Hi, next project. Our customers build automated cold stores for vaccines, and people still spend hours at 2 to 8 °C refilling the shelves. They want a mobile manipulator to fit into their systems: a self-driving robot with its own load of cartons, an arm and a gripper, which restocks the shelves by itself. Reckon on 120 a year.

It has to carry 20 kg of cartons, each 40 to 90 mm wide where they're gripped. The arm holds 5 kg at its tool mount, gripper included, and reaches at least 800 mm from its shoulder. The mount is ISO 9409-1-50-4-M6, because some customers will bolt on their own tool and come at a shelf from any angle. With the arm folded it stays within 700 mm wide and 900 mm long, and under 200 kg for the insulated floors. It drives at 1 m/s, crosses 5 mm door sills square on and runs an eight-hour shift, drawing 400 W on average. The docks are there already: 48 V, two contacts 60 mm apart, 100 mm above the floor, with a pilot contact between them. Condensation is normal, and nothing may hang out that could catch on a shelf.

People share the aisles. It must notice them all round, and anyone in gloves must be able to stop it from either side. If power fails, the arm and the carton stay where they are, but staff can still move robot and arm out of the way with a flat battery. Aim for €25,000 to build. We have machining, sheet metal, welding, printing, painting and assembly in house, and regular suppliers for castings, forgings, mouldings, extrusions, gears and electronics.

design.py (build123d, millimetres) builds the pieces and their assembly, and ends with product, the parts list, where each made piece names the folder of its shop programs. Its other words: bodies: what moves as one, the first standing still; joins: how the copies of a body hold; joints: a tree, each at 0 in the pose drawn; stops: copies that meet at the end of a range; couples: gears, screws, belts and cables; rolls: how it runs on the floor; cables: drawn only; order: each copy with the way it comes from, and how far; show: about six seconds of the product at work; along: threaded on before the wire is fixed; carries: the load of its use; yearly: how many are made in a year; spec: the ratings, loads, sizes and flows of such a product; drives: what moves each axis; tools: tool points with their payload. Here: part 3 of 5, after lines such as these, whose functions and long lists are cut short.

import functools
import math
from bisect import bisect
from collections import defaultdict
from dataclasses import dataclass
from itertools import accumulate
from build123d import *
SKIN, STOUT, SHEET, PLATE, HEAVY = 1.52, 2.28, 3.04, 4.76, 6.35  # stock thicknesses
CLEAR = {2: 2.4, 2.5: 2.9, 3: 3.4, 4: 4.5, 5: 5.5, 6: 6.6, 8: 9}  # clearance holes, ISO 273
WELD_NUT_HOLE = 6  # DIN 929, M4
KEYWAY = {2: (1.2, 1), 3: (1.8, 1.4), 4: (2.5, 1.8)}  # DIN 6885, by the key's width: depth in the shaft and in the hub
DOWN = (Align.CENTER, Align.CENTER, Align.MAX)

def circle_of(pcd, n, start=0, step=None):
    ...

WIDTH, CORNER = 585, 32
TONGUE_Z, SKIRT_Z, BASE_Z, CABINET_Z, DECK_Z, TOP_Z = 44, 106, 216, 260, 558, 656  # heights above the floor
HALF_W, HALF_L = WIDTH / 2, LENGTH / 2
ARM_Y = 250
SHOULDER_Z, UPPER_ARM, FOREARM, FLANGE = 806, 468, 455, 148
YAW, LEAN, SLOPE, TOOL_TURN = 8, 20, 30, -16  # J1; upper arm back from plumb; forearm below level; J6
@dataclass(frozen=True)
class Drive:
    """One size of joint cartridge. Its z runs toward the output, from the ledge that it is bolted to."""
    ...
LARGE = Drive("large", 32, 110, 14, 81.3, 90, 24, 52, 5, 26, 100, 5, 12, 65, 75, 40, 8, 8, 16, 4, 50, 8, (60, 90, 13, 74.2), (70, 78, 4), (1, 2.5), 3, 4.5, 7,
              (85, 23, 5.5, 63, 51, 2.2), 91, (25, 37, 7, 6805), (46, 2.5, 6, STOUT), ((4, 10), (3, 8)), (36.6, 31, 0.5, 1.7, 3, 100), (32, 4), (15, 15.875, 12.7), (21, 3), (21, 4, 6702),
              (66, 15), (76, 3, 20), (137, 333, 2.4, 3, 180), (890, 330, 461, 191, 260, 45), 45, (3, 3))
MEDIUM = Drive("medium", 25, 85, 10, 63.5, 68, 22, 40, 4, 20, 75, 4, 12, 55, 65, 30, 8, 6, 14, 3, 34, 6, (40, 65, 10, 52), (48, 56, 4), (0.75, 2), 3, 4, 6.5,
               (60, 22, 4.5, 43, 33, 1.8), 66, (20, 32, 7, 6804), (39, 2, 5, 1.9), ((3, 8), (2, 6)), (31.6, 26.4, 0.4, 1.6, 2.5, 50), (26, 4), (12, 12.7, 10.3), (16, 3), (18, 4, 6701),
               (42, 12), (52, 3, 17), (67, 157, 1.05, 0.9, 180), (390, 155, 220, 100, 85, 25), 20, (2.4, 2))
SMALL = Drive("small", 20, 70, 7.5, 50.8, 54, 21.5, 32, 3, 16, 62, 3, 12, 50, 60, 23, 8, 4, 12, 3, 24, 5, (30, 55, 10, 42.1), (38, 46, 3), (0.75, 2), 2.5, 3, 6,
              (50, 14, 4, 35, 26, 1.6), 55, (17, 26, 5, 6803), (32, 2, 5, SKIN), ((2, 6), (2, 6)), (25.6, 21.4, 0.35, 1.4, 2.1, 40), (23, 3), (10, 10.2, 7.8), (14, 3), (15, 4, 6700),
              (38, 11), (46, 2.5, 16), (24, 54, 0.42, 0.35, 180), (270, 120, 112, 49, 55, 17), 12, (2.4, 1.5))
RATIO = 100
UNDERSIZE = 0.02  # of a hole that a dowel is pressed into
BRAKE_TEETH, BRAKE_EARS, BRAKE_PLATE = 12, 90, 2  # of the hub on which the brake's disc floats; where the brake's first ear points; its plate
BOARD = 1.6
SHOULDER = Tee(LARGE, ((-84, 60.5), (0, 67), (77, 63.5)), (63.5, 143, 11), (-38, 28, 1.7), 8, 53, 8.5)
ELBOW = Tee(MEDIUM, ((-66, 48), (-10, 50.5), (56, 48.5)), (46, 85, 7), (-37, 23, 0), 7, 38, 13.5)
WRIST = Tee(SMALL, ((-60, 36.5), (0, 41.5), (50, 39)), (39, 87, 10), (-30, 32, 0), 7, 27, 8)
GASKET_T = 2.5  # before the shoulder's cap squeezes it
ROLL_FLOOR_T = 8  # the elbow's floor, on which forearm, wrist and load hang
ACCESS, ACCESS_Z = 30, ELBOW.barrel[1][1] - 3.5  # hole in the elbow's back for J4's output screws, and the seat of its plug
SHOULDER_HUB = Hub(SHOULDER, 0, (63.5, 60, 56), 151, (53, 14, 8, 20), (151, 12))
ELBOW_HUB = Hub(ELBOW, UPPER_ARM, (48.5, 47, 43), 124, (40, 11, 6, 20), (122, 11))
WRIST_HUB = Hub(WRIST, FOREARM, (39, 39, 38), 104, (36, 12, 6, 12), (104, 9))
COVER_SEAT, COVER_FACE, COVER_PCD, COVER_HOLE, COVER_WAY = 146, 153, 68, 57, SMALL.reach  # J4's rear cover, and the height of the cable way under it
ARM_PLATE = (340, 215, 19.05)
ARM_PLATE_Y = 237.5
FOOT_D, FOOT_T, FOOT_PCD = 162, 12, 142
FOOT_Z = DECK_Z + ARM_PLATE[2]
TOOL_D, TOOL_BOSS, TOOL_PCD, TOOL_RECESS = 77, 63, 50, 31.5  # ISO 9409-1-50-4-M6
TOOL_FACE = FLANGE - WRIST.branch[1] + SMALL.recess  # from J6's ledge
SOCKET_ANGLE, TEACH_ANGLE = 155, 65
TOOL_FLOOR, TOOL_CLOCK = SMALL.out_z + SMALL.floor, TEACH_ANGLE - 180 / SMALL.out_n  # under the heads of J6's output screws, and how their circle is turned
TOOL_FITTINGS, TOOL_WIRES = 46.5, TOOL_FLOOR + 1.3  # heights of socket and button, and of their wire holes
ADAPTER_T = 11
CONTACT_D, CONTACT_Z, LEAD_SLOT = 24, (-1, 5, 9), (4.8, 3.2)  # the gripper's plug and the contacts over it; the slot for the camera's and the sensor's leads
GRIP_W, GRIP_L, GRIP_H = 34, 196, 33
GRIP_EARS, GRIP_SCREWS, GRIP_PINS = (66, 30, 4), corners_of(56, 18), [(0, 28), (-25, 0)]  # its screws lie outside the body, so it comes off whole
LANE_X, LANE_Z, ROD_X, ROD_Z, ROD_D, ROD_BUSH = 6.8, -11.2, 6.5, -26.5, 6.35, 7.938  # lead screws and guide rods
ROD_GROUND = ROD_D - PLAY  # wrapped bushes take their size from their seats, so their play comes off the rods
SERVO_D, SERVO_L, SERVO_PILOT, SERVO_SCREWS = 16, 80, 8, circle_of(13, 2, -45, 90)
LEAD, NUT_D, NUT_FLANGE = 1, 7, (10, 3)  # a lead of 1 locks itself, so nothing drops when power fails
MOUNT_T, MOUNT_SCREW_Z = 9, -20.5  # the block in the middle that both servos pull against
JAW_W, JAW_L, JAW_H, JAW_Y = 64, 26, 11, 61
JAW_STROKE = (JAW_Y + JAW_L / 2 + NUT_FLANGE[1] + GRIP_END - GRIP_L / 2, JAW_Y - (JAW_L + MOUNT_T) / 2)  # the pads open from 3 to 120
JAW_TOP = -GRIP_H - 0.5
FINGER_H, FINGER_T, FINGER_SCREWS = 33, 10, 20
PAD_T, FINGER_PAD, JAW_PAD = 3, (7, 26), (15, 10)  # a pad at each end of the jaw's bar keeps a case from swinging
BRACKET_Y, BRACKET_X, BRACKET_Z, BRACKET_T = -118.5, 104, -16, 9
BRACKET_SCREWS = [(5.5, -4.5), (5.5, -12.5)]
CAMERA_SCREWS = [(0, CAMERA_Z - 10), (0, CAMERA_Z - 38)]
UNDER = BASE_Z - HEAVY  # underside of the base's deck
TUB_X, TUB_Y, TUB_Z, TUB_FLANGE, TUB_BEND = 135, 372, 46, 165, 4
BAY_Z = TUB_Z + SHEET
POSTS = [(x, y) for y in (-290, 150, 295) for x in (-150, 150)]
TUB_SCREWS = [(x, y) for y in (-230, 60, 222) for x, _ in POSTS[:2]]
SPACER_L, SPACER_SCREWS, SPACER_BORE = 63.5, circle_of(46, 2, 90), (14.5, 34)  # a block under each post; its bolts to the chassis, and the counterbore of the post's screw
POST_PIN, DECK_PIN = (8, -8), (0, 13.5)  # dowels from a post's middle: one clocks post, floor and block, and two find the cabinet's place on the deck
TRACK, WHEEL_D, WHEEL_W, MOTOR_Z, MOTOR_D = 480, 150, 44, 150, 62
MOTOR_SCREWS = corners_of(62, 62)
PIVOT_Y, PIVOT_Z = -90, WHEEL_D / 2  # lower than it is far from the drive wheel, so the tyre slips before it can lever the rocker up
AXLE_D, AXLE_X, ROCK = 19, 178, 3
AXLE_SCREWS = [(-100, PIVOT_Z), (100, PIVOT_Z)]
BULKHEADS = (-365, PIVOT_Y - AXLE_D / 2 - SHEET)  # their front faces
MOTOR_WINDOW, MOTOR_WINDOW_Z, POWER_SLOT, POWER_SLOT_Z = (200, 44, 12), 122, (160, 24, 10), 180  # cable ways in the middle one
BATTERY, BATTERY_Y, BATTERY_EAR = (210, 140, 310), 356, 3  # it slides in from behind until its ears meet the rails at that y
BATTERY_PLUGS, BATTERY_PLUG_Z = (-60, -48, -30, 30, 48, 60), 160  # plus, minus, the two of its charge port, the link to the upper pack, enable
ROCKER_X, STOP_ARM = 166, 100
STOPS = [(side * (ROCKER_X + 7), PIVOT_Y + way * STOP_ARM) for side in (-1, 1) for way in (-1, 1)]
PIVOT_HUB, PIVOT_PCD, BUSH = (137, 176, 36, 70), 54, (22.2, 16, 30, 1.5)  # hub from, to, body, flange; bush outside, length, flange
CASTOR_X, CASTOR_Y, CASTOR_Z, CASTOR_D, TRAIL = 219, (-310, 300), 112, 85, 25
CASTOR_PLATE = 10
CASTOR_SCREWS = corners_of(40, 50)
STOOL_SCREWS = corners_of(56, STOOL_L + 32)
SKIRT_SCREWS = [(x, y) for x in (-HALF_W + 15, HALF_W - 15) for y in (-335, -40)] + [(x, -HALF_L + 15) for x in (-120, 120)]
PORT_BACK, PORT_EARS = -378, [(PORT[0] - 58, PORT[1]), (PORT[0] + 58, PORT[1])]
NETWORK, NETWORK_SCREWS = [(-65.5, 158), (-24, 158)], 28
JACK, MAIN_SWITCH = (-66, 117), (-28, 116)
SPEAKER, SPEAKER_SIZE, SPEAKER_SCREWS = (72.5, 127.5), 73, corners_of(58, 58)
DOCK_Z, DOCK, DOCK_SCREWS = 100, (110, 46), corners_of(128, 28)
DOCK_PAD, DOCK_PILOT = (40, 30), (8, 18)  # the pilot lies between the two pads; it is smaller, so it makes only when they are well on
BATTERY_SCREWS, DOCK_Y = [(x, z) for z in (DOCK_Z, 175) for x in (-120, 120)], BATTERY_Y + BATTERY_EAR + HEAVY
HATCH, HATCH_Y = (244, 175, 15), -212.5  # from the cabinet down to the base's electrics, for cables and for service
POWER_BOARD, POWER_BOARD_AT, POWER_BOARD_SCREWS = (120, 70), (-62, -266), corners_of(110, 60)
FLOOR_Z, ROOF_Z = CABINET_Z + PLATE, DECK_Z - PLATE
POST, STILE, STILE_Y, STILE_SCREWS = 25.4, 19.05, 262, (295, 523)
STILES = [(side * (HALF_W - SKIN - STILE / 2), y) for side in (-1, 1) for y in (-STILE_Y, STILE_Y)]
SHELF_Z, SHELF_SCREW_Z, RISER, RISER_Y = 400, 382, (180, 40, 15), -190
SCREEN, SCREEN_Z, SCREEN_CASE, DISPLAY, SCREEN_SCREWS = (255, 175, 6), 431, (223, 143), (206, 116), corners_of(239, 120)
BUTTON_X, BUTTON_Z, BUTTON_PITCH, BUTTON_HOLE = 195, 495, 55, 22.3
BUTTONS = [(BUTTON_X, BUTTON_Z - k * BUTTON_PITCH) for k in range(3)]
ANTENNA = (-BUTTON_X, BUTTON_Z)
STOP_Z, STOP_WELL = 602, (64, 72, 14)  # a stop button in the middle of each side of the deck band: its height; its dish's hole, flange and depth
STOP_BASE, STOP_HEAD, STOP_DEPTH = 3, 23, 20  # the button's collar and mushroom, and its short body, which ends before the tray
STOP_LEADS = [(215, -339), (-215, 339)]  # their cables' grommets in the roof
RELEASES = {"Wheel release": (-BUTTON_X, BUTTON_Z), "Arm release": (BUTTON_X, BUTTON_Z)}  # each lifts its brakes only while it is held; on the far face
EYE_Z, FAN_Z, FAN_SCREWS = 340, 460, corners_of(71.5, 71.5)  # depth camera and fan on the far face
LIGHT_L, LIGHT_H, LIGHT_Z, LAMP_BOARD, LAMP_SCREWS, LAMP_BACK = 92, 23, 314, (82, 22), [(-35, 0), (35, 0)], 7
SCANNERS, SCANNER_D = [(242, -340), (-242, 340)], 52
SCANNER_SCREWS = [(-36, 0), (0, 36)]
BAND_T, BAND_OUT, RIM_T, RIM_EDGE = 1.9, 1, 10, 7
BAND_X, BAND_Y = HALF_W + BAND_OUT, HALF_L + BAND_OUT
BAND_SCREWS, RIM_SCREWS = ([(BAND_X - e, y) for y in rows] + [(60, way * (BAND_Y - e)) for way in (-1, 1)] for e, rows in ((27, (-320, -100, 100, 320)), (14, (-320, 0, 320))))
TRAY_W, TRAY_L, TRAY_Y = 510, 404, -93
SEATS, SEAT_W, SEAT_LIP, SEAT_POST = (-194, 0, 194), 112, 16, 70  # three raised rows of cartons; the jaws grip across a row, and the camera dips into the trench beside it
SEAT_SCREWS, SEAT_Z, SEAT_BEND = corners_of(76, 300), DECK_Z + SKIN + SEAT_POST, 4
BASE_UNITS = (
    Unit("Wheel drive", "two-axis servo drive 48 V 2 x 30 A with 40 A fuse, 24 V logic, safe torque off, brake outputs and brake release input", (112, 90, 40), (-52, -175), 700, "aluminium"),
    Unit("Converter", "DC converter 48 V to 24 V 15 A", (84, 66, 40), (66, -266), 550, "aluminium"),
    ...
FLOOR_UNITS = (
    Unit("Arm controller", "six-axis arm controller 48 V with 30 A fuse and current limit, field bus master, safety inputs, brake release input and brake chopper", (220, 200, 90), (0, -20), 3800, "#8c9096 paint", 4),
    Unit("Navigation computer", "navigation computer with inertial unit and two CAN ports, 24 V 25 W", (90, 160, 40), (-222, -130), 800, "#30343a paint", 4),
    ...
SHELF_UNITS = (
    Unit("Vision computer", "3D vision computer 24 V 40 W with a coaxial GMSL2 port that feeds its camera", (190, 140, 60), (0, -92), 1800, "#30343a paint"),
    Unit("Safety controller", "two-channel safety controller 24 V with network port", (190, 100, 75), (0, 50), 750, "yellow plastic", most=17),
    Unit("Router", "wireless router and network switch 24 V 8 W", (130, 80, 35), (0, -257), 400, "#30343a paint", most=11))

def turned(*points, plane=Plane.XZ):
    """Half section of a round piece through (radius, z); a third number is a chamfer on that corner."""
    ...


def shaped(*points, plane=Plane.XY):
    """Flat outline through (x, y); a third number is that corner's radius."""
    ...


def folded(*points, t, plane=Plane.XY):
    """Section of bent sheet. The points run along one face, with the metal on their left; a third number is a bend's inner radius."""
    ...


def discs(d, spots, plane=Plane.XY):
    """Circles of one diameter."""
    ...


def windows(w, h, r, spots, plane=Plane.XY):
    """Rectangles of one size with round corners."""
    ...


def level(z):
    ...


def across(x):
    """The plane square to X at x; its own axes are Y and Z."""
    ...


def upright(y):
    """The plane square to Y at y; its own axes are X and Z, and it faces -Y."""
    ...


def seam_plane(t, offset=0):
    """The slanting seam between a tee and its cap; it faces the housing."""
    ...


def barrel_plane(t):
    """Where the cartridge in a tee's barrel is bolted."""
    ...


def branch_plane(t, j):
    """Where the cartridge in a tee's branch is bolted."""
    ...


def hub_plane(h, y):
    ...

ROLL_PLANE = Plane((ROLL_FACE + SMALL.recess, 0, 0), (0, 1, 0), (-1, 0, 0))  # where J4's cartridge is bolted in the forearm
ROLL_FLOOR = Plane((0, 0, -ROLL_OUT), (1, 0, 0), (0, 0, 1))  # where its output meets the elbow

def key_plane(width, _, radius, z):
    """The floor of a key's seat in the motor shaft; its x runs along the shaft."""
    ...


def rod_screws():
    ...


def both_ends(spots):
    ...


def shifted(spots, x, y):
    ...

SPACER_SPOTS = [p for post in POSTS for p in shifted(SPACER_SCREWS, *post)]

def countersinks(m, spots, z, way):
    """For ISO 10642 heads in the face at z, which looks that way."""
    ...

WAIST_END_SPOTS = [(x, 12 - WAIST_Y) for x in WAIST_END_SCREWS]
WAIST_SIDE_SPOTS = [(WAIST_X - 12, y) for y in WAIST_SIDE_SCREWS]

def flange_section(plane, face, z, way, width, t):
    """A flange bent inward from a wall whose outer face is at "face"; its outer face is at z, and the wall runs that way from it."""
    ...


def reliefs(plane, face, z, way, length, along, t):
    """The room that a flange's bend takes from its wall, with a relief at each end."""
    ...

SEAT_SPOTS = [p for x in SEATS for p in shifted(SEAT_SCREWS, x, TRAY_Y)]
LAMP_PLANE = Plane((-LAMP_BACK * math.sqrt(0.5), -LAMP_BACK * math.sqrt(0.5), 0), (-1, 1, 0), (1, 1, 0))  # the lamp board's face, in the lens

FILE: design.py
def make_light_lens():
    """An opal corner light, round the corner's own centre. Its flange is bonded inside the skin."""
    r, end = CORNER, CORNER - LIGHT_L + 0.5
    with BuildPart() as lens:
        extrude(shaped((r + 0.3, end + SKIN + 0.3), (r + 0.3, r + 0.3, r + 0.3), (end + SKIN + 0.3, r + 0.3), (end, r - SKIN), (r - SKIN, r - SKIN, r - SKIN), (r - SKIN, end)), LIGHT_H / 2 - 0.5, both=True)
        extrude(folded((r - SKIN, end - 6), (r - SKIN, r - SKIN, r - SKIN - 2), (end - 6, r - SKIN), t=2), LIGHT_H / 2 + 5, both=True)
        with BuildPart(mode=Mode.ADD):
            extrude(discs(8, LAMP_SCREWS, LAMP_PLANE), 18)
            extrude(windows(200, 200, 0, [(r - SKIN - 101, r - SKIN - 101)]), LIGHT_H, both=True, mode=Mode.INTERSECT)
        extrude(discs(2.3, LAMP_SCREWS, LAMP_PLANE), 9.5, mode=Mode.SUBTRACT)
    return lens.part


def make_lamp_board():
    """A red, a green and a blue string of three LEDs on 24 V, each switched by the light driver."""
    with BuildPart() as board:
        extrude(windows(*LAMP_BOARD, 2, [(0, 0)]), BOARD)
        extrude(discs(3.2, LAMP_SCREWS), BOARD, mode=Mode.SUBTRACT)
    return board.part


def make_power_board():
    """Fuses the 24 V branches."""
    with BuildPart() as board:
        extrude(windows(*POWER_BOARD, 3, [(0, 0)]), BOARD)
        extrude(discs(3.2, POWER_BOARD_SCREWS), BOARD, mode=Mode.SUBTRACT)
    return board.part


def make_arm_plate():
    w, l, t = ARM_PLATE
    with BuildPart() as plate:
        extrude(windows(w, l, 10, [(0, ARM_PLATE_Y)]), t)
        extrude(discs(60, [(0, ARM_Y)]), t, mode=Mode.SUBTRACT)
        extrude(discs(CLEAR[8], POSTS[2:]), t, mode=Mode.SUBTRACT)
        extrude(discs(8, shifted(circle_of(FOOT_PCD, 4, 45), 0, ARM_Y)), t, mode=Mode.SUBTRACT)
        extrude(discs(6 - UNDERSIZE, shifted(circle_of(FOOT_PCD, 2), 0, ARM_Y)), t, mode=Mode.SUBTRACT)
    return plate.part


def make_deck_band():
    """One half of the dark band; the halves meet at the centre seam."""
    top, r, straight = TOP_Z - RIM_T, CORNER + BAND_OUT - BAND_T, HALF_L - CORNER - 12
    with BuildPart() as band:
        extrude(folded((0.3, -BAND_Y), (BAND_X, -BAND_Y, r), (BAND_X, BAND_Y, r), (0.3, BAND_Y), t=BAND_T, plane=level(DECK_Z)), top - DECK_Z, (0, 0, 1))
        runs = [(upright(-straight), BAND_X, 2 * straight, (0, 1, 0))] + [(across(0.3), way * BAND_Y, HALF_W - CORNER - 14, (1, 0, 0)) for way in (-1, 1)]
        for plane, face, length, along in runs:
            for z, way, width in ((DECK_Z, 1, 35), (top, -1, 22)):
                add(reliefs(plane, face, z, way, length, along, BAND_T), mode=Mode.SUBTRACT)
                extrude(flange_section(plane, face, z, way, width, BAND_T), length, along)
        extrude(discs(CLEAR[4], BAND_SCREWS, level(DECK_Z)), BAND_T, mode=Mode.SUBTRACT)
        extrude(discs(WELD_NUT_HOLE, RIM_SCREWS, level(top)), -BAND_T, mode=Mode.SUBTRACT)
        extrude(discs(STOP_WELL[0], [(0, STOP_Z)], across(BAND_X)), -BAND_T, mode=Mode.SUBTRACT)
    return band.part


def make_deck_top(side):
    """One half of the deck's chamfered top, open over the tray and round the arm; z = 0 is its underside."""
    with BuildPart() as top:
        extrude(windows(2 * BAND_X, 2 * BAND_Y, CORNER + BAND_OUT, [(0, 0)]), RIM_T)
        chamfer(top.edges().group_by(Axis.Z)[-1], RIM_EDGE)
        extrude(windows(TRAY_W - 8, TRAY_L - 8, 12, [(0, TRAY_Y)]), RIM_T, mode=Mode.SUBTRACT)
        extrude(discs(2 * SHOULDER.branch[0] + 4, [(0, ARM_Y)]), RIM_T, mode=Mode.SUBTRACT)
        split(bisect_by=across(0.3), keep=Keep.TOP)
        add(countersinks(4, RIM_SCREWS, RIM_T, 1), mode=Mode.SUBTRACT)
        if side < 0:
            mirror(about=Plane.YZ, mode=Mode.REPLACE)
    return top.part


def make_stop_well():
    """A shallow yellow dish, out of which the whole mushroom stands, for a palm to strike and for fingers to twist. Its flange takes the blow to the band; z = 0 is its floor."""
    body, flange, deep = STOP_WELL[0] / 2 - 0.25, STOP_WELL[1] / 2, STOP_WELL[2]
    with BuildPart() as well:
        revolve(turned((BUTTON_HOLE / 2, -4), (body, -4, 1), (body, deep), (flange, deep), (flange, deep + 1.5, 0.5), (body - 2, deep + 1.5),
                       (body - 8, 0), (BUTTON_HOLE / 2, 0)), Axis.Z)
    return well.part


def make_tray():
    """The well in the deck that the cartons' seats stand in; z = 0 is the cabinet's roof."""
    x, y, high, clear = TRAY_W / 2, TRAY_L / 2, TOP_Z - RIM_T - DECK_Z - 1, 3 * SKIN
    with BuildPart() as tray:
        extrude(folded((-x, high), (-x, 0, SKIN), (x, 0, SKIN), (x, high), t=SKIN, plane=upright(TRAY_Y)), y - clear, both=True)
        extrude(folded((TRAY_Y - y, high), (TRAY_Y - y, 0, SKIN), (TRAY_Y + y, 0, SKIN), (TRAY_Y + y, high), t=SKIN, plane=across(0)), x - clear, both=True)
        extrude(discs(CLEAR[4], SEAT_SPOTS), SKIN, mode=Mode.SUBTRACT)
    return tray.part


def make_carton_seat():
    """A shallow channel for one row of cartons, high enough for the fingers to reach it with the jaws above the deck."""
    x = SEAT_W / 2
    with BuildPart() as seat:
        extrude(folded((-x, SEAT_LIP), (-x, 0, SEAT_BEND), (x, 0, SEAT_BEND), (x, SEAT_LIP), t=SHEET, plane=upright(0)), TRAY_L / 2 - 6, both=True)
        add(countersinks(4, SEAT_SCREWS, SHEET, 1), mode=Mode.SUBTRACT)
    return seat.part


# ================================================================ Bought units of base and cabinet
def make_unit(u):
    """A case with two ears, a row of keyed sockets, and ribs on the larger ones."""
    w, l, h = u.size
    with BuildPart() as unit:
        extrude(windows(w, l, 3, [(0, 0)]), h)
        extrude(windows(w + 4 * u.m + 16, l - 6, 2, [(0, 0)]), 2)
        extrude(discs(CLEAR[u.m], u.holes), 2, mode=Mode.SUBTRACT)
        extrude(windows(9, 9, 0, u.sockets, level(h)), -5, mode=Mode.SUBTRACT)
        if l > 60:
            extrude(windows(5, l - 26, 0, [(10 * k, 7) for k in range(-int(w / 24), int(w / 24) + 1)], level(h)), -6, mode=Mode.SUBTRACT)
    return unit.part


def make_battery():
    """A rack module with its plugs and a grip in its face; z = 0 is the back of its ears, and its own y is the robot's z."""
    w, h, l = BATTERY
    with BuildPart() as battery:
        extrude(windows(w, h, 3, [(0, BAY_Z + h / 2)]), -l)
        extrude(windows(2 * TUB_X - 12, h - 8, 3, [(0, BAY_Z + 4 + h / 2)]), BATTERY_EAR)
        extrude(discs(CLEAR[6], BATTERY_SCREWS), BATTERY_EAR, mode=Mode.SUBTRACT)
        extrude(windows(9, 7, 0, [(x, BATTERY_PLUG_Z) for x in BATTERY_PLUGS], level(BATTERY_EAR)), -5, mode=Mode.SUBTRACT)
        extrude(windows(90, 20, 9, [(0, BATTERY_PLUG_Z - 20)], level(BATTERY_EAR)), -20, mode=Mode.SUBTRACT)
    return battery.part


def make_edge_trim(w, h, r, t):
    """Lines an opening that cables pass; z = 0 is the face that its lip lies on."""
    with BuildPart() as trim:
        extrude(windows(w, h, r, [(0, 0)]), -t)
        extrude(windows(w + 8, h + 8, r + 4, [(0, 0)]), 1.5)
        extrude(windows(w - 3, h - 3, r - 1.5, [(0, 0)]), 9, both=True, mode=Mode.SUBTRACT)
    return trim.part


def make_castor_plate():
    """z = 0 is the floor, under the swivel."""
    with BuildPart() as plate:
        extrude(windows(60, 70, 6, [(0, 0)], level(CASTOR_Z)), -CASTOR_PLATE)
        extrude(discs(14, [(0, 0)], level(CASTOR_Z)), -19.1)
        extrude(discs(22, [(0, 0)], level(CASTOR_Z - 19.1)), -5)
        extrude(discs(8, CASTOR_SCREWS, level(CASTOR_Z)), -CASTOR_PLATE, mode=Mode.SUBTRACT)
    return plate.part


def make_castor_fork():
    """Swivel head, two cheeks, and the axle bolt with its nuts."""
    r, top = CASTOR_D / 2, CASTOR_Z - CASTOR_PLATE - 0.1
    with BuildPart() as fork:
        extrude(discs(58, [(0, 0)], level(top)), -5)
        extrude(windows(77, 60, 3, [(0, 0)], level(top - 5)), -3.9)
        for side in (-1, 1):
            extrude(shaped((-28, top - 6), (28, top - 6), (14 - TRAIL, r - 13, 8), (-14 - TRAIL, r - 13, 8), plane=across(side * 35.5)), 3, (side, 0, 0))
            with BuildSketch(across(side * 38.5)):
                with Locations((-TRAIL, r)):
                    RegularPolygon(8.5, 6)
            extrude(amount=side * 6)
        extrude(discs(10, [(-TRAIL, r)], across(0)), 47, both=True)
        extrude(discs(14.1, [(0, 0)], level(top)), -10, mode=Mode.SUBTRACT)
    return fork.part


def make_castor_wheel():
    """One of a pair, about its own z."""
    with BuildPart() as wheel:
        Cylinder(CASTOR_D / 2, 31)
        fillet(wheel.edges().filter_by(GeomType.CIRCLE), 5)
        for way in (-1, 1):
            revolve(turned((14, way * 15.5), (32, way * 15.5), (30, way * 10), (16, way * 10)), Axis.Z, mode=Mode.SUBTRACT)
        Hole(5.05)
    return wheel.part


def make_wheel_unit_case():
    """Servo motor, gear case and stub axle; z runs outward from the rocker's face, y up from the motor's axis."""
    drop, wheel = WHEEL_D / 2 - MOTOR_Z, TRACK / 2 - ROCKER_X - HEAVY - WHEEL_W / 2
    with BuildPart() as case:
        extrude(windows(80, 80, 9, [(0, 0)]), 14)
        with BuildSketch(level(14)):
            with Locations((0, drop / 2)):
                SlotCenterToCenter(-drop, 84, rotation=90)
        extrude(amount=wheel - 16)
        extrude(discs(40, [(0, drop)], level(wheel - 2)), 30)
        revolve(turned((0, 0), (MOTOR_D / 2, 0), (MOTOR_D / 2, -92), (MOTOR_D / 2 - 1.5, -92), (MOTOR_D / 2 - 1.5, -128, 3), (0, -128)), Axis.Z)
        extrude(discs(6, MOTOR_SCREWS), 12, mode=Mode.SUBTRACT)
    return case.part


def make_wheel_hub():
    with BuildPart() as hub:
        revolve(turned((20.05, -WHEEL_W / 2), (62, -WHEEL_W / 2), (62, WHEEL_W / 2), (56, WHEEL_W / 2), (52, 12), (0, 12), (0, 6.1), (20.05, 6.1)), Axis.Z)
        with BuildSketch(level(12)):
            with PolarLocations(34, 6):
                RegularPolygon(5.5, 6)
        extrude(amount=4)
    return hub.part


def make_tyre():
    with BuildPart() as tyre:
        Cylinder(WHEEL_D / 2, WHEEL_W)
        fillet(tyre.edges().filter_by(GeomType.CIRCLE), 4)
        Hole(62)
    return tyre.part


def make_screen():
    with BuildPart() as screen:
        extrude(windows(*SCREEN[:2], 8, [(0, 0)]), SCREEN[2])
        fillet(screen.edges().group_by(Axis.Z)[-1], 2)
        extrude(windows(*SCREEN_CASE, 4, [(0, 0)]), -34)
        extrude(windows(DISPLAY[0] + 2.4, DISPLAY[1] + 2.4, 2, [(0, 1.5)], level(SCREEN[2])), -1.5, mode=Mode.SUBTRACT)
        extrude(discs(4, SCREEN_SCREWS), 5.2, mode=Mode.SUBTRACT)
    return screen.part


def make_display():
    """The screen's glass. Its bed of foam tape is left out."""
    with BuildPart() as glass:
        extrude(windows(*DISPLAY, 1, [(0, 1.5)], level(SCREEN[2] - 1.5)), 1)
    return glass.part


def make_speaker():
    with BuildPart() as speaker:
        extrude(windows(SPEAKER_SIZE, SPEAKER_SIZE, 5, [(0, 0)]), 5)
        Cylinder(28, 24, align=DOWN)
        extrude(discs(55, [(0, 0)], level(5)), -0.6, mode=Mode.SUBTRACT)
        extrude(discs(2.4, [p for k in range(1, 5) for p in circle_of(12 * k, 6 * k)], level(5)), -2.5, mode=Mode.SUBTRACT)
        extrude(discs(3, SPEAKER_SCREWS), 4.4, mode=Mode.SUBTRACT)
    return speaker.part


def make_network_socket():
    """RJ45, screwed behind its panel."""
    with BuildPart() as socket:
        extrude(windows(36, 9, 4, [(0, 0)]), -6)
        extrude(windows(20, 18, 2, [(0, 0)]), -28)
        extrude(windows(16.4, 13.4, 0.5, [(0, 0)]), 2.5)
        extrude(windows(12, 9, 0, [(0, 0)], level(2.5)), -14, mode=Mode.SUBTRACT)
        extrude(discs(3, circle_of(NETWORK_SCREWS, 2)), -6, mode=Mode.SUBTRACT)
    return socket.part


def make_dock_block():
    high = HALF_L - DOCK_Y
    with BuildPart() as block:
        extrude(windows(*DOCK, 3, [(0, 0)]), high)
        extrude(windows(DOCK[0] + 30, DOCK[1] - 4, 3, [(0, 0)]), 3)
        extrude(discs(CLEAR[4], DOCK_SCREWS), 3, mode=Mode.SUBTRACT)
        with Locations(*[(x, 0, high) for x in BATTERY_PLUGS[2:4]]):
            add(make_dock_contact(*DOCK_PAD), mode=Mode.SUBTRACT)
        with Locations((0, 0, high)):
            add(make_dock_contact(*DOCK_PILOT), mode=Mode.SUBTRACT)
    return block.part


def make_dock_contact(w, h):
    """Its foot is moulded into the block, whose face is z = 0."""
    with BuildPart() as contact:
        extrude(windows(w, h, 3, [(0, 0)]), 3, both=True)
        extrude(windows(w + 4, h + 4, 3, [(0, 0)], level(-3)), 1.5)
    return contact.part


def make_scanner():
    """Hangs through the cabinet's floor, whose top is z = 0."""
    with BuildPart() as scanner:
        extrude(windows(56, 56, 6, [(0, 0)]), 30)
        extrude(shaped((-42, -8, 4), (8, -8), (8, 42, 4), (-8, 42, 4), (-8, 8), (-42, 8, 4)), 2)
        revolve(turned((0, 0), (SCANNER_D / 2, 0), (SCANNER_D / 2, -14), (SCANNER_D / 2 - 2, -15), (SCANNER_D / 2 - 1, -32), (SCANNER_D / 2, -33), (SCANNER_D / 2, -41, 2.5), (0, -41)), Axis.Z)
        extrude(discs(CLEAR[4], SCANNER_SCREWS), 2, mode=Mode.SUBTRACT)
    return scanner.part


def make_depth_camera():
    """z = 0 is the inside of the panel."""
    with BuildPart() as camera:
        extrude(windows(90, 25, 12, [(0, 0)], level(SKIN + 1)), -25)
        extrude(windows(118, 12, 4, [(0, 0)]), -6)
        extrude(discs(4, circle_of(108, 2)), -6, mode=Mode.SUBTRACT)
        extrude(discs(9, [(-30, 0), (0, 0), (30, 0)], level(SKIN + 1)), -1, mode=Mode.SUBTRACT)
    return camera.part


def make_fan():
    with BuildPart() as fan:
        with BuildSketch():
            RectangleRounded(80, 80, 4)
            Circle(38, mode=Mode.SUBTRACT)
            Circle(15)
            with PolarLocations(26, 7):
                Rectangle(28, 4)
        extrude(amount=-25)
        extrude(discs(4.4, FAN_SCREWS), -25, mode=Mode.SUBTRACT)
    return fan.part


def make_tapping_screw():
    """Pan head, 2.9 x 9.5."""
    with BuildPart() as screw:
        revolve(turned((0, -9.5), (1.45, -9.5, 0.8), (1.45, 0), (2.8, 0), (2.8, 2.2, 0.8), (0, 2.2)), Axis.Z)
    return screw.part


# ================================================================ Where each copy lies, what it moves with, and how it goes in
PLACES, BODIES, JOINS, ORDER, FASTENERS = defaultdict(list), defaultdict(list, frame=[]), [], [], {}
HERE, OVER, ABOUT, QUARTER = Location(), Rot(180, 0, 0), Rot(0, 0, 180), Rot(0, 0, 90)
X, Y, Z = Vector(1, 0, 0), Vector(0, 1, 0), Vector(0, 0, 1)
STANDARDS = {"Screw": "ISO4762", "Button screw": "ISO7380", "Sunk screw": "ISO10642", "Set screw": "ISO4026"}

SHOULDER_AT = Pos(0, ARM_Y, SHOULDER_Z) * Rot(0, 0, YAW)
UPPER_ARM_AT = SHOULDER_AT * Rot(-LEAN, 0, 0) * Plane((0, 0, 0), Z, Y).location
ELBOW_AT = SHOULDER_AT * Rot(-LEAN, 0, 0) * Pos(0, 0, UPPER_ARM) * Rot(LEAN + SLOPE - 90, 0, 0)
FOREARM_AT = ELBOW_AT * Plane((0, 0, 0), -Z, Y).location
WRIST_AT = ELBOW_AT * Pos(0, 0, -FOREARM) * Rot(90 - SLOPE, 0, 0) * ABOUT
FLANGE_AT = WRIST_AT * Rot(0, 0, 180 + TOOL_TURN) * branch_plane(WRIST, SMALL).location
TOOL_AT = FLANGE_AT * Pos(0, 0, TOOL_FACE + ADAPTER_T) * OVER
FRONT = upright(-HALF_L).location  # the front face: x to the right, y up, z outward
STOP_AT = across(BAND_X - STOP_WELL[2]).location * Pos(0, STOP_Z)
BATTERY_AT = ABOUT * upright(-BATTERY_Y).location


def point(place, *at):
    return [round(v, 4) for v in (place * Pos(*at)).position]


def heading(place, way):
    return [round(v, 7) for v in (place * Pos(way)).position - place.position]


def book(piece, place, body):
    PLACES[piece].append(place)
    BODIES[body].append(f"{piece}-{len(PLACES[piece])}")
    return BODIES[body][-1]


class Bench:
    """Builds one group of pieces, step by step. A way is the side that a piece comes from, in its own axes."""

    def __init__(self, name=None, body="frame"):
        self.name, self.body, self.steps = name, body, []

    def step(self, copies, place, way, travel):
        self.steps.append({"put": copies, "from": heading(place, way), "travel": travel} if self.steps else {"put": copies})
        return copies

    def put(self, piece, place=HERE, way=Z, travel=150, body=None, **joins):
        """One piece; glue=, press= or weld= names the copy that it is joined to."""
        copy = book(piece, place, body or self.body)
        JOINS.extend([copy, other, how] for how, other in joins.items())
        return self.step([copy], place, way, travel)[0]

    def unit(self, parts, way=Z, travel=150):
        """The parts of one bought unit, each (piece, place) or (piece, place, body)."""
        return self.step([book(piece, place, (*body, self.body)[0]) for piece, place, *body in parts], parts[0][1], way, travel)

    def screws(self, m, length, place, spots, z=0, kind="Screw", under=False, body=None, sunk=2):
        """Screws whose heads bear at z of that place, from above or from under it. Each in metal is set with threadlocker, which has no join of its own."""
        piece = f"{kind} M{m}x{length}"
        FASTENERS[piece] = f"{STANDARDS[kind]} M{m}x{length}"
        seats = [place * Pos(x, y, z) * (OVER if under else HERE) for x, y in spots]
        return self.step([book(piece, seat, body or self.body) for seat in seats], seats[0], Z, length + sunk)

    def dowel(self, d, length, place, into, way=Z, body=None):
        FASTENERS[f"Dowel {d}x{length}"] = f"ISO2338 {d}x{length}"
        return self.put(f"Dowel {d}x{length}", place, way, length + 2, body, press=into)

    def weld_nuts(self, sheet, place, spots, z):
        """Under a flange whose underside is at z."""
        nuts = self.step([book("Weld nut", place * Pos(x, y, z) * OVER, self.body) for x, y in spots], place, -Z, 10)
        JOINS.extend([nut, sheet, "weld"] for nut in nuts)

    def take(self, group, place=HERE, way=Z, travel=200):
        ORDER.append({"group": group.name, "steps": group.steps})
        self.step([f"@{group.name}"], place, way, travel)

@dataclass(frozen=True)
class ArmJoint:
    """One of the arm's six axes: its cartridge lies at "housing" in the body "fixed", and is clocked to the body "turned" as "output"."""

    name: str
    drive: Drive
    fixed: str
    turned: str
    housing: Location
    output: Location
    ring: str
    range: tuple = (-360, 360)


FOLD = 90 + LEAN + SLOPE  # how far the elbow is folded from straight
J1 = ArmJoint("J1", LARGE, "shoulder", "frame", SHOULDER_AT * branch_plane(SHOULDER, LARGE).location * ABOUT, Pos(0, ARM_Y, SHOULDER_Z) * branch_plane(SHOULDER, LARGE).location, "Large ring")
J2 = ArmJoint("J2", LARGE, "shoulder", "upper arm", SHOULDER_AT * barrel_plane(SHOULDER).location * QUARTER, UPPER_ARM_AT * hub_plane(SHOULDER_HUB, SHOULDER.ledge).location, "Large ring")
J3 = ArmJoint("J3", MEDIUM, "elbow", "upper arm", ELBOW_AT * barrel_plane(ELBOW).location * QUARTER, UPPER_ARM_AT * hub_plane(ELBOW_HUB, ELBOW.ledge).location, "Medium ring", (-160 - FOLD, 160 - FOLD))
J4 = ArmJoint("J4", SMALL, "forearm", "elbow", FOREARM_AT * ROLL_PLANE.location, ELBOW_AT * ROLL_FLOOR.offset(-SMALL.out_z).location, "Forearm ring")
J5 = ArmJoint("J5", SMALL, "wrist", "forearm", WRIST_AT * barrel_plane(WRIST).location * QUARTER, FOREARM_AT * hub_plane(WRIST_HUB, WRIST.ledge).location, "Small ring")
J6 = ArmJoint("J6", SMALL, "wrist", "flange", WRIST_AT * branch_plane(WRIST, SMALL).location * ABOUT, FLANGE_AT * Rot(0, 0, TOOL_CLOCK), "Small ring")
JOINTS, COUPLES, DRIVES, ROLLERS, LIMITS = [], [], [], [], []


def hinge(name, on, moves, place, axis=Z, **more):
    JOINTS.append({"name": name, "type": "hinge", "on": on, "moves": moves, "at": point(place, 0, 0, 0), "axis": heading(place, axis), **more})


def build_cartridge(a):
    """Flexspline and circular spline are meshed first, while both are round. The wave generator goes in last, on the finished motor, whose shaft has no brake yet
    and is turned by its tail as the cam enters. The tube's bearing is pressed into that shaft beforehand, on an anvil. Brake, encoders and drive board follow from behind."""
    j, at, out, size, rotor = a.drive, a.housing, a.output, a.drive.name.title(), f"{a.name} rotor"

    def bearing(bench, z, way):
        place = at * Pos(0, 0, z)
        return bench.unit([(f"{size} ball bearing outer", place, a.fixed), (f"{size} ball bearing inner", place, rotor)], way, 120)

    def fit_key(bench, key, end):
        """It comes along the shaft from that end, and drops into its seat."""
        copy = bench.put(f"Key {key[0]}x{key[1]}", at * key_plane(*key).location, body=rotor)
        bench.steps[-1] = {"put": [copy], "path": [heading(at, X * (KEYWAY[key[0]][0] + 0.3)), heading(at, end * 40)]}

    spindle = Bench(f"{a.name} shaft", rotor)
    shaft = spindle.put(f"{size} motor shaft", at)
    magnets = spindle.put(f"{size} rotor", at, glue=shaft)
    front = bearing(spindle, j.front_z, Z)
    spindle.put(f"{size} tube seal", at * Pos(0, 0, j.tip_z) * OVER, -Z, 20, press=shaft)
    tail, _ = spindle.unit([(f"{size} tube bearing outer", at * Pos(0, 0, j.tail_z), rotor), (f"{size} tube bearing inner", out * Pos(0, 0, j.tail_z), a.turned)], -Z, 40)

    shield = Bench(f"{a.name} bearing plate", a.fixed)
    plate = shield.put(f"{size} bearing plate", at)
    shield.put(f"{size} shaft seal", at * Pos(0, 0, j.seal_z) * OVER, -Z, press=plate)

    lid = Bench(f"{a.name} bearing cap", a.fixed)
    cap = lid.put(f"{size} bearing cap", at)
    lid.put(f"{size} output seal", at * Pos(0, 0, j.nose_z - j.seal[2]), press=cap)

    nose = Bench(f"{a.name} output", a.turned)
    flange = nose.put(f"{size} output flange", out)
    nose.unit([(f"{size} roller bearing outer", at, a.fixed), (f"{size} roller bearing inner", out)])
    nose.put(f"{size} lock ring", out, travel=30)
    nose.put(f"{size} gear housing", at, -Z, body=a.fixed)
    flexspline = nose.put(f"{size} flexspline", out, -Z)
    nose.screws(j.out_m, j.out_screw, out, j.outs, j.boss_z - j.boss_t, under=True)
    spline = nose.put(f"{size} circular spline", at, -Z, body=a.fixed)
    tube = nose.put(f"{size} cable tube", out, -Z, glue=flange)
    nose.dowel(j.dowel, 2 * j.floor, out * Pos(*j.pin[0], j.out_z - j.floor - 1), flange)
    nose.take(lid, at, travel=60)

    motor = Bench(f"{a.name} motor", a.fixed)
    cup = motor.put(f"{size} motor housing", at)
    rear = bearing(motor, j.rear_z, Z)
    motor.put(f"{size} bearing retainer", at * Pos(0, 0, j.wall_z))
    motor.screws(*j.retainer[1:3], at, j.retainer_screws, j.retainer_z, under=True, sunk=6)
    stator, *_ = motor.unit([(f"{size} stator", at), (f"{size} winding head", at * Pos(0, 0, j.stack_z + j.motor[1])), (f"{size} winding head", at * Pos(0, 0, j.stack_z) * OVER)])
    motor.take(spindle, at)
    motor.put(f"{size} spring washer", at * Pos(0, 0, j.front_z + j.ball[2]))
    motor.take(shield, at)
    fit_key(motor, j.keys[0], Z)
    wave = motor.put(f"{size} wave generator", at, body=rotor)
    motor.put(f"Circlip {j.wave_bore}", at * Pos(0, 0, j.wave_z[1]), Z, 40, rotor)

    cartridge = Bench(f"{a.name} cartridge", a.fixed)
    cartridge.take(nose, at)
    cartridge.take(motor, at, -Z)
    cartridge.screws(j.m, j.short, at, j.shorts, j.nose_z)
    cartridge.put(a.ring, at * Pos(0, 0, j.recess), glue=spline)
    fit_key(cartridge, j.keys[1], -Z)
    cartridge.unit([(f"{size} brake", at), (f"{size} brake hub", at, rotor), (f"{size} brake disc", at, rotor)], -Z)
    cartridge.screws(j.post[1], 8, at, j.ears, j.back_z - BRAKE_PLATE, under=True, sunk=j.brake[1])
    cartridge.put(f"Circlip {j.ball[0]}", at * Pos(0, 0, j.grooves[1][1]), -Z, 40, rotor)
    cartridge.step([book(f"Standoff M{j.post[1]}x{j.post[2]}", at * Pos(x, y, j.back_z) * OVER, a.fixed) for x, y in j.posts], at, -Z, 40)
    cartridge.put(f"{size} motor encoder ring", at, -Z, body=rotor, glue=shaft)
    cartridge.put(f"{size} output encoder ring", out, -Z, body=a.turned, glue=tube)
    cartridge.unit([(f"{size} drive board", at), (f"{size} encoder reader", at)], -Z)
    cartridge.screws(j.post[1], 6, at, j.posts, j.board_z - BOARD, under=True)

    JOINS.extend([[stator, cup, "glue"], [rear[0], cup, "press"], [rear[1], shaft, "press"], [front[1], shaft, "press"], [tail, shaft, "press"]])
    outward = a in (J2, J6)  # these turn the next link with their output, the others turn themselves
    hinge(a.name, *((a.fixed, a.turned) if outward else (a.turned, a.fixed)), at, Z if a in (J2, J3, J5) else -Z, range=list(a.range))
    hinge(rotor, a.fixed, rotor, at, Z if a in (J2, J3, J5) else -Z)
    COUPLES.append({"follows": rotor, "drive": a.name, "ratio": -RATIO if outward else RATIO, "between": [wave, flexspline], "unit": True})
    DRIVES.append({"joint": a.name, "by": [stator, magnets], "rated": j.rated[0], "peak": j.rated[1], "speed": j.rated[4], "brake": True})
    return cartridge


def fit_cartridge(bench, a):
    bench.take(build_cartridge(a), a.housing)
    bench.screws(a.drive.m, a.drive.long, a.housing, a.drive.longs, a.drive.nose_z, body=a.fixed)


def fasten_output(bench, a, thicker=0):
    j = a.drive
    return bench.screws(j.out_m, j.out_screw + 2 * math.ceil(thicker / 2), a.output, j.outs, j.out_z + j.floor + thicker, body=a.turned)


def fit_tee_cap(bench, piece, t, place, body):
    bench.put(piece, place, -X, body=body)
    bench.screws(3, 12, place * across(t.lug - 5).location, circle_of(2 * t.screw_y, 2), under=True, body=body)


def fit_hub_cap(bench, piece, h, place, body):
    bench.put(piece, place * hub_plane(h, h.end).location, body=body)
    bench.screws(3, h.cap[3], place * hub_plane(h, h.seat).location, h.screws, body=body)


def build_shoulder():
    shoulder = Bench("shoulder", "shoulder")
    shoulder.put("Shoulder", SHOULDER_AT)
    fit_cartridge(shoulder, J1)
    fit_cartridge(shoulder, J2)

    stand = Bench("arm stand")
    plate = stand.put("Arm plate", Pos(0, 0, DECK_Z))
    for x, y in circle_of(FOOT_PCD, 2):
        stand.dowel(6, 20, Pos(x, ARM_Y + y, FOOT_Z - 10), plate)
    stand.put("Foot", J1.output, -Z)
    stand.screws(8, 25, Pos(0, ARM_Y, 0), circle_of(FOOT_PCD, 4, 45), FOOT_Z + FOOT_T)
    stand.take(shoulder)
    fasten_output(stand, J1)
    return stand


def build_forearm():
    """Elbow, forearm and wrist."""
    flange = Bench("tool flange", "flange")
    face = flange.put("Tool flange", FLANGE_AT)
    flange.put("Tool socket", FLANGE_AT * Rot(0, 0, SOCKET_ANGLE), X, 60, glue=face)
    flange.put("Socket guard", FLANGE_AT * Rot(0, 0, SOCKET_ANGLE), X, 60, glue=face)
    teach = FLANGE_AT * Rot(0, 0, TEACH_ANGLE)
    pad, _ = flange.unit([("Teach pad", teach), ("Teach button", teach * across(TOOL_D / 2 + 0.8).location * Pos(0, TOOL_FITTINGS))], X, 60)
    JOINS.append([pad, face, "glue"])

    wrist = Bench("wrist", "wrist")
    wrist.put("Wrist", WRIST_AT)
    fit_cartridge(wrist, J6)
    fit_cartridge(wrist, J5)
    wrist.take(flange, J6.output)
    fasten_output(wrist, J6)
    adapter = Bench("adapter", "flange")
    plate = adapter.put("Adapter", TOOL_AT)
    adapter.put("Tool contacts", TOOL_AT * Pos(0, 0, CONTACT_Z[1]), -Z, 20, glue=plate)
    adapter.put("Tool pin", TOOL_AT * Pos(TOOL_PCD / 2, 0, ADAPTER_T - 10), travel=18, press=plate)
    for x, y in GRIP_PINS:
        adapter.dowel(3, 10, TOOL_AT * Pos(x, y, -2.5), plate, -Z)
    wrist.take(adapter, TOOL_AT, -Z, 60)
    wrist.screws(6, 12, TOOL_AT, circle_of(TOOL_PCD, 4, 45), 6.5, under=True, body="flange")

    forearm = Bench("forearm", "forearm")
    forearm.put("Forearm", FOREARM_AT)
    fit_cartridge(forearm, J4)
    forearm.take(wrist, J5.housing, -Z)
    fasten_output(forearm, J5)
    elbow = forearm.put("Elbow", ELBOW_AT, body="elbow")
    fasten_output(forearm, J4, ROLL_FLOOR_T - SMALL.floor)
    forearm.put("Access plug", ELBOW_AT * Pos(0, 0, ACCESS_Z), body="elbow", press=elbow)
    fit_cartridge(forearm, J3)
    return forearm


def close_arm(bench):
    """The harness is laid in each link beforehand, and fed through the tubes as the links meet. The caps go on last, once every core is plugged in:
    the shoulder's on its gasket, the others and the forearm's cover in a bead of silicone."""
    bench.put("Shoulder gasket", SHOULDER_AT * seam_plane(SHOULDER, -(SHOULDER.seam[2] + GASKET_T) / 2).location, -Z, body="shoulder")
    for piece, t, place in (("Shoulder cap", SHOULDER, SHOULDER_AT), ("Elbow cap", ELBOW, ELBOW_AT), ("Wrist cap", WRIST, WRIST_AT)):
        fit_tee_cap(bench, piece, t, place, piece.split()[0].lower())
    for piece, h in (("Shoulder hub cap", SHOULDER_HUB), ("Elbow hub cap", ELBOW_HUB)):
        fit_hub_cap(bench, piece, h, UPPER_ARM_AT, "upper arm")
    fit_hub_cap(bench, "Wrist hub cap", WRIST_HUB, FOREARM_AT, "forearm")
    bench.put("Forearm cover", FOREARM_AT, X, 100, "forearm")
    bench.screws(3, 10, FOREARM_AT * across(COVER_SEAT + 3.5).location, circle_of(COVER_PCD, 4), body="forearm", sunk=40)


def build_gripper():
    """A unit of its own, with camera and sensor. Mount, servos and jaws go into the body together, and the rods through all of them."""
    bench, works = Bench("gripper", "flange"), Bench("jaw drives", "flange")
    body, mount = bench.put("Gripper body", TOOL_AT), works.put("Servo mount", TOOL_AT)
    sides, drives = (("near jaw", TOOL_AT), ("far jaw", TOOL_AT * ABOUT)), []
    for name, side in sides:
        face = side * upright(MOUNT_T / 2).location * Pos(LANE_X, LANE_Z)
        drives.append(works.unit([("Jaw servo", face), ("Lead screw", face, f"{name} screw")], -Z, GRIP_L))
        works.screws(2, 10, face, SERVO_SCREWS, MOUNT_T - 2.5)
        hinge(f"{name} screw", "flange", f"{name} screw", face)
    for (name, side), (servo, spindle) in zip(sides, drives):
        slider, at = Bench(name, name), side * Pos(0, -JAW_Y, 0)
        jaw, end = slider.put("Jaw", at), at * upright(-JAW_L / 2).location
        for x in (-ROD_X, ROD_X):
            slider.put("Rod bush", end * Pos(x, ROD_Z, -ROD_D), travel=20, press=jaw)
            slider.put("Rod bush", end * Pos(x, ROD_Z, -JAW_L), -Z, 20, press=jaw)
        nut = slider.put("Lead nut", end * Pos(LANE_X, LANE_Z) * OVER, -Z, 30, glue=jaw)  # the grip presses the jaw on its flange
        under = at * Pos(0, (JAW_L - FINGER_T) / 2, JAW_TOP - JAW_H)
        finger = slider.put("Finger", under, -Z, 60)
        slider.screws(3, 8, under, circle_of(FINGER_SCREWS, 2), -3, under=True)
        slider.put("Finger pad", under * upright(FINGER_T / 2).location * Pos(0, FINGER_PAD[1] / 2 + 0.5 - FINGER_H, -PAD_T), -Z, 20, glue=finger)
        for way in (-1, 1):
            slider.put("Jaw pad", at * upright(JAW_L / 2).location * Pos(way * (JAW_W - JAW_PAD[0] - 1) / 2, JAW_TOP - JAW_H / 2, -PAD_T), -Z, 20, glue=jaw)
        works.take(slider, at, -Y, 60)
        JOINTS.append({"name": name, "type": "slide", "on": "flange", "moves": name, "at": point(side, ROD_X, -JAW_Y, ROD_Z), "axis": heading(side, Y), "range": list(JAW_STROKE)})
        LIMITS.extend({"joint": name, "at": reach, "between": pair} for reach, pair in zip(JAW_STROKE, ([nut, body], [jaw, mount])))
        COUPLES.append({"follows": f"{name} screw", "drive": name, "ratio": 360 / LEAD, "between": [spindle, nut], "unit": True})
        DRIVES.append({"joint": name, "by": [servo, spindle], "rated": 70, "peak": 100, "speed": 50})  # 8 mN m x 4.4 x 0.9, through a screw that is 36% efficient
    bench.take(works, TOOL_AT, -Z, 80)
    for x in (-ROD_X, ROD_X):
        bench.put("Guide rod", TOOL_AT * upright(GRIP_L / 2).location * Pos(x, ROD_Z), travel=GRIP_L + 10)
    for _, side in sides:
        bench.screws(3, 8, side * across(GRIP_W / 2).location, [(0, MOUNT_SCREW_Z)], 0, "Button screw")
        bench.screws(3, 6, side * across(ROD_X + ROD_GROUND / 2 + 6).location, rod_screws(), 0, "Set screw")
    bench.put("Tool plug", TOOL_AT, travel=20, glue=body)

    eye, front = Bench("camera", "flange"), TOOL_AT * upright(BRACKET_Y).location
    eye.put("Camera mount", front)
    eye.put("Camera", TOOL_AT, Y, 60)
    eye.screws(3, 10, front, CAMERA_SCREWS, PLATE, "Button screw")
    bench.put("Side bracket", TOOL_AT, -Y, 60)
    bench.take(eye, front, Z, 120)
    bench.screws(3, 30, front, BRACKET_SCREWS, PLATE)
    bench.put("Carton sensor", TOOL_AT * Pos(BRACKET_X - 6, BRACKET_Y + 8, BRACKET_Z - 4), -Z, 30)
    bench.screws(4, 5, front, [(BRACKET_X - 6, BRACKET_Z + BRACKET_T / 2)], 0, "Set screw")
    return bench


def fit_units(bench, units, z):
    """Those in the tub take a 200 mm driver, through the hatch once the deck is on."""
    for u in units:
        bench.put(u.name, Pos(*u.at, z), travel=300)
        bench.screws(u.m, u.m + 2, HERE, u.spots, z + 2)


def fit_castor(bench, name, x, y, thickness, length):
    fork, at = f"{name} castor", Pos(x, y, 0)
    axles = {f"{name} {which} wheel": at * Pos(side * 19.5, -TRAIL, CASTOR_D / 2) * Rot(0, 90, 0) for which, side in (("left", -1), ("right", 1))}
    _, _, *wheels = bench.unit([("Castor plate", at), ("Castor fork", at, fork), *(("Castor wheel", axle, body) for body, axle in axles.items())], -Z)
    bench.screws(8, length, at, CASTOR_SCREWS, CASTOR_Z + thickness)
    hinge(fork, bench.body, fork, at * Pos(0, 0, CASTOR_Z - 14))
    for (body, axle), wheel in zip(axles.items(), wheels):
        hinge(body, fork, body, axle)
        ROLLERS.append([body, wheel])


def fit_rocker(bench, hand, side):
    name, wheel = f"{hand} rocker", f"{hand} wheel"
    rocker, pivot = Bench(name, name), Plane((0, PIVOT_Y, PIVOT_Z), Y * side, X * side).location
    motor = Plane((side * (ROCKER_X + HEAVY), 0, MOTOR_Z), Y * side, X * side).location
    axle = motor * Pos(0, WHEEL_D / 2 - MOTOR_Z, TRACK / 2 - ROCKER_X - HEAVY)
    plate = rocker.put(name.capitalize())
    hub = rocker.put("Rocker hub", pivot, -Z)
    rocker.screws(6, 14, pivot, circle_of(PIVOT_PCD, 4, 45), ROCKER_X + HEAVY)
    rocker.put("Rocker bush", pivot * Pos(0, 0, PIVOT_HUB[0]), -Z, 30, press=hub)
    rocker.put("Rocker bush", pivot * Pos(0, 0, PIVOT_HUB[1]) * OVER, -Z, 30, press=hub)
    case, rim, tyre = rocker.unit([("Wheel unit", motor), ("Wheel hub", axle, wheel), ("Tyre", axle, wheel)])
    rocker.screws(6, 16, motor, MOTOR_SCREWS, -HEAVY, under=True)
    hinge(name, "frame", name, Pos(side * ROCKER_X, PIVOT_Y, PIVOT_Z), X, range=[-ROCK, ROCK], holds_by="load")  # it swings only where the floor is uneven
    hinge(wheel, name, wheel, axle, Z * side)
    fit_castor(rocker, f"front {hand}", side * CASTOR_X, CASTOR_Y[0], HEAVY, 16)
    bench.take(rocker, pivot)
    bench.put("Axle washer", pivot * Pos(0, 0, AXLE_X))
    bench.screws(8, 16, pivot, [(0, 0)], AXLE_X + 2)
    DRIVES.append({"joint": wheel, "by": [case, rim], "rated": 20, "peak": 50, "speed": 840, "brake": True})
    ROLLERS.append([wheel, tyre])
    return plate


def fit_fitting(bench, parts, place, wall, nut):
    """A button, switch or socket through a panel, with its nut behind."""
    bench.unit([(piece, place * Pos(0, 0, z)) for piece, z in parts], travel=60)
    bench.put(nut, place * Pos(0, 0, -wall - 3), -Z, 60)


def fit_base(bench):
    tub = bench.put("Tub")
    bench.put("Front bulkhead", upright(BULKHEADS[0] + PLATE).location, Y, 200, weld=tub)
    middle = bench.put("Middle bulkhead", upright(BULKHEADS[1] + SHEET).location, Y, 200, weld=tub)
    for place in (BATTERY_AT * Pos(0, 0, -HEAVY), upright(BATTERY_Y).location):
        bench.put("Battery rail", place, Y, 200, weld=tub)
    for x, _ in POSTS[:2]:
        bench.put("Nut bar", Pos(x, 0, UNDER - SHEET - HEAVY), -Z, 20, weld=tub)
    for piece, z in (("Window trim", MOTOR_WINDOW_Z), ("Slot trim", POWER_SLOT_Z)):
        bench.put(piece, upright(BULKHEADS[1]).location * Pos(0, z), travel=30, glue=middle)
    bench.put("Rocker axle", Pos(0, PIVOT_Y, PIVOT_Z), X, 2 * AXLE_X)
    bench.screws(6, 20, upright(BULKHEADS[1]).location, AXLE_SCREWS)
    fit_units(bench, BASE_UNITS, BAY_Z)
    board = Pos(*POWER_BOARD_AT, BAY_Z)
    bench.step([book("Board pillar", board * Pos(x, y), "frame") for x, y in POWER_BOARD_SCREWS], board, Z, 200)
    bench.put("Power board", board * Pos(0, 0, 15), travel=200)
    bench.screws(3, 6, board, POWER_BOARD_SCREWS, 15 + BOARD)

    ports, back = Bench("port pocket"), upright(PORT_BACK).location
    ports.put("Port pocket")
    fit_fitting(ports, [("Service jack", 0)], back * Pos(*JACK), 2.5, "Panel nut M8")
    fit_fitting(ports, [("Main switch", 0)], back * Pos(*MAIN_SWITCH), 2.5, "Panel nut M20")
    for at in NETWORK:
        ports.put("Network socket", back * Pos(*at, -2.5), -Z, 60)
        ports.screws(3, 8, back * Pos(*at), circle_of(NETWORK_SCREWS, 2), 0, "Button screw")
    bench.take(ports, HERE, -Y, 80)
    bench.screws(4, 8, upright(BULKHEADS[0]).location, PORT_EARS, 3)
    rockers = [fit_rocker(bench, hand, side) for hand, side in (("left", -1), ("right", 1))]

    deck = Bench("base deck")
    plate = deck.put("Base deck", Pos(0, 0, UNDER))
    deck.put("Deck trim", Pos(0, HATCH_Y, BASE_Z), travel=30, glue=plate)
    for x, y in shifted(POSTS[2:4], *DECK_PIN):
        deck.dowel(6, 16, Pos(x, y, UNDER + 0.2), plate)
    for k, head in enumerate(deck.screws(6, 6, HERE, STOPS, UNDER, under=True)):
        LIMITS.append({"joint": ("left rocker", "right rocker")[k // 2], "at": ROCK if k % 2 else -ROCK, "between": [rockers[k // 2], head]})
    for hand, side in (("left", -1), ("right", 1)):
        stool, at = Bench(f"rear {hand} stool"), Pos(side * CASTOR_X, CASTOR_Y[1], CASTOR_Z)
        stool.put("Castor stool", at)
        fit_castor(stool, f"rear {hand}", side * CASTOR_X, CASTOR_Y[1], SHEET, 12)
        deck.take(stool, at, -Z)
        deck.screws(6, 10, at, STOOL_SCREWS, UNDER - CASTOR_Z - SHEET, under=True)
    bench.take(deck, travel=250)
    bench.screws(6, 16, HERE, TUB_SCREWS, BASE_Z)
    for piece, spots in (("Waist end", WAIST_END_SPOTS), ("Waist side", WAIST_SIDE_SPOTS)):
        for end in (HERE, ABOUT):
            bench.put(piece, end * Pos(0, 0, BASE_Z), travel=60)
            bench.screws(4, 6, end, spots, BASE_Z + SKIN, "Button screw")


def fit_battery(bench):
    """It slides in under the finished deck, and out again once rear skirt and dock plate are off."""
    bench.put("Battery", BATTERY_AT, travel=BATTERY[2] + 60)
    bench.screws(6, 10, BATTERY_AT, BATTERY_SCREWS[2:], BATTERY_EAR)
    dock, face = Bench("dock"), BATTERY_AT * Pos(0, DOCK_Z, BATTERY_EAR + HEAVY)
    dock.put("Dock plate", BATTERY_AT * Pos(0, 0, BATTERY_EAR))
    pads = face * Pos(0, 0, HALF_L - DOCK_Y)
    dock.unit([("Dock block", face), *(("Dock contact", pads * Pos(x, 0)) for x in BATTERY_PLUGS[2:4]), ("Dock pilot", pads)], travel=60)
    dock.screws(4, 8, face, DOCK_SCREWS, 3)
    bench.take(dock, face, travel=60)
    bench.screws(6, 16, BATTERY_AT, BATTERY_SCREWS[:2], BATTERY_EAR + HEAVY)


def fit_skirts(bench):
    front, rear = Bench("front skirt"), Bench("rear skirt")
    for skirt, end in ((front, HERE), (rear, ABOUT)):
        skirt.weld_nuts(skirt.put(skirt.name.capitalize(), end), end, SKIRT_SCREWS, UNDER - STOUT)
    front.put("Speaker", FRONT * Pos(*SPEAKER), travel=60)
    front.screws(3, 6, FRONT * Pos(*SPEAKER), SPEAKER_SCREWS, -STOUT, "Button screw", under=True)
    bench.take(front, HERE, -Y, 450)
    bench.take(rear, HERE, Y, 450)
    bench.screws(4, 12, HERE, both_ends(SKIRT_SCREWS), BASE_Z, "Sunk screw")


def fit_cabinet(bench):
    floor = Bench("cabinet floor")
    floor.put("Floor trim", Pos(0, HATCH_Y, FLOOR_Z), travel=30, glue=floor.put("Cabinet floor", Pos(0, 0, CABINET_Z)))
    for x, y in STILES:
        floor.put("Stile", Pos(x, y, FLOOR_Z))
    floor.screws(5, 16, HERE, STILES, CABINET_Z, "Sunk screw", under=True)
    for end in (HERE, ABOUT):
        floor.put("Scanner", end * Pos(*SCANNERS[0], FLOOR_Z))
        floor.screws(4, 6, end * Pos(*SCANNERS[0]), SCANNER_SCREWS, FLOOR_Z + 2)
    fit_units(floor, FLOOR_UNITS, FLOOR_Z)
    for x, y in POSTS:
        post = floor.put("Post" if y > 0 else "Front post", Pos(x, y, FLOOR_Z), travel=320)
        floor.dowel(4, 16, Pos(x, y, FLOOR_Z - 9) * Pos(*POST_PIN), post, -Z)
        floor.put("Spacer", Pos(x, y, BASE_Z), -Z, 60)
        floor.screws(8, 30, HERE, [(x, y)], BASE_Z + SPACER_BORE[1], under=True)
    bench.take(floor)
    bench.screws(6, 65, HERE, SPACER_SPOTS, FLOOR_Z)
    bench.put("Shelf trim", Pos(0, RISER_Y, SHELF_Z), travel=30, glue=bench.put("Shelf", travel=200))
    for side in (-1, 1):
        flange = Plane((side * (POSTS[1][0] - POST / 2 - SHEET), 0, SHELF_SCREW_Z), Y, -X * side).location
        bench.screws(5, 16, flange, [(POSTS[0][1], 0), (POSTS[2][1], 0)])
    fit_units(bench, SHELF_UNITS, SHELF_Z)
    roof = bench.put("Cabinet roof", Pos(0, 0, ROOF_Z))
    for x, y in STOP_LEADS:
        bench.put("Grommet", Pos(x, y, DECK_Z) * OVER, -Z, 20, press=roof)
    bench.screws(5, 16, HERE, STILES + POSTS[:2], DECK_Z, "Sunk screw")
    bench.take(build_shoulder())
    bench.screws(8, 40, HERE, POSTS[2:], FOOT_Z)


def start_skin(piece, end):
    """A cabinet skin with its two corner lights."""
    skin = Bench(piece.lower())
    sheet = skin.put(piece, end)
    for side, turn in ((-1, 180), (1, -90)):
        corner = end * Pos(side * (HALF_W - CORNER), CORNER - HALF_L, LIGHT_Z) * Rot(0, 0, turn)
        skin.put("Light lens", corner, -(X + Y).normalized(), 150, glue=sheet)
        board = corner * LAMP_PLANE.offset(-BOARD).location
        skin.put("Lamp board", board, -Z)
        skin.step([book("Tapping screw", board * Pos(x, y) * OVER, "frame") for x, y in LAMP_SCREWS], board, -Z, 10)
    return skin


def fit_covers(bench):
    front, screen = start_skin("Front skin", HERE), FRONT * Pos(0, SCREEN_Z)
    JOINS.append([*front.unit([("Screen", screen), ("Display", screen)], travel=60), "glue"])
    front.screws(4, 6, screen, SCREEN_SCREWS, -SKIN, "Button screw", under=True)
    for piece, at in zip(("Green button", "Red button", "Green button"), BUTTONS):
        fit_fitting(front, [(piece, 0), ("Button face", 1)], FRONT * Pos(*at), SKIN, "Panel nut M22")
    fit_fitting(front, [("Antenna", 0)], FRONT * Pos(*ANTENNA), SKIN, "Panel nut M22")
    rear, face = start_skin("Rear skin", ABOUT), ABOUT * FRONT
    for piece, at in RELEASES.items():
        fit_fitting(rear, [(piece, 0)], face * Pos(*at), SKIN, "Panel nut M22")
    rear.put("Depth camera", face * Pos(0, EYE_Z, -SKIN), -Z, 60)
    rear.screws(4, 6, face * Pos(0, EYE_Z), circle_of(108, 2), 0, "Button screw")
    rear.put("Fan", face * Pos(0, FAN_Z, -SKIN), -Z, 60)
    rear.screws(4, 30, face * Pos(0, FAN_Z), FAN_SCREWS, 0, "Button screw")
    rear.step([book("Nut M4", face * Pos(x, FAN_Z + y, -SKIN - 25) * OVER, "frame") for x, y in FAN_SCREWS], face, -Z, 10)
    bench.take(front, HERE, -Y)
    bench.take(rear, HERE, Y)
    for end in (HERE, ABOUT):
        side = end * across(HALF_W).location
        bench.put("Side panel", side * Pos(0, 0, -SKIN), travel=40)
        bench.screws(4, 8, side, [(way * STILE_Y + y, z) for way in (-1, 1) for y in (-7, 7) for z in STILE_SCREWS], 0, "Button screw")

    bench.put("Tray", Pos(0, 0, DECK_Z))
    bench.step([book("Seat post", Pos(x, y, DECK_Z + SKIN), "frame") for x, y in SEAT_SPOTS], HERE, Z, 100)
    for x in SEATS:
        bench.put("Carton seat", Pos(x, TRAY_Y, SEAT_Z))
    bench.screws(4, 8, HERE, SEAT_SPOTS, SEAT_Z + SHEET, "Sunk screw")
    for hand, end in (("right", HERE), ("left", ABOUT)):
        band = Bench(f"{hand} band")
        sheet = band.put("Deck band", end)
        band.weld_nuts(sheet, end, RIM_SCREWS, TOP_Z - RIM_T - BAND_T)
        band.put("Stop well", end * STOP_AT, travel=60, glue=sheet)
        fit_fitting(band, [("Stop button", 0), ("Stop mushroom", STOP_BASE)], end * STOP_AT, 4, "Panel nut M22")
        bench.take(band, end, X, 320)
        bench.screws(4, 6, end, BAND_SCREWS, DECK_Z + BAND_T, "Button screw")
    for hand, side in (("Right", 1), ("Left", -1)):
        top = bench.put(f"{hand} deck top", Pos(0, 0, TOP_Z - RIM_T))
        bench.steps[-1] = {"put": [top], "path": [[0, 0, 70], [side * 320, 0, 0]]}  # in under the shoulder, then down
    bench.screws(4, 16, HERE, both_ends(RIM_SCREWS), TOP_Z, "Sunk screw")


def build_robot():
    robot = Bench()
    fit_base(robot)
    fit_battery(robot)
    fit_skirts(robot)
    fit_cabinet(robot)
    fit_covers(robot)
    robot.put("Upper arm", UPPER_ARM_AT, Y, body="upper arm")
    fasten_output(robot, J2)
    robot.take(build_forearm(), J3.housing, -Z)
    fasten_output(robot, J3)
    close_arm(robot)
    robot.take(build_gripper(), TOOL_AT, -Z, 25)
    robot.screws(4, 12, TOOL_AT, GRIP_SCREWS, -GRIP_EARS[2], under=True, body="flange", sunk=110)
    ORDER.extend(robot.steps)


build_robot()
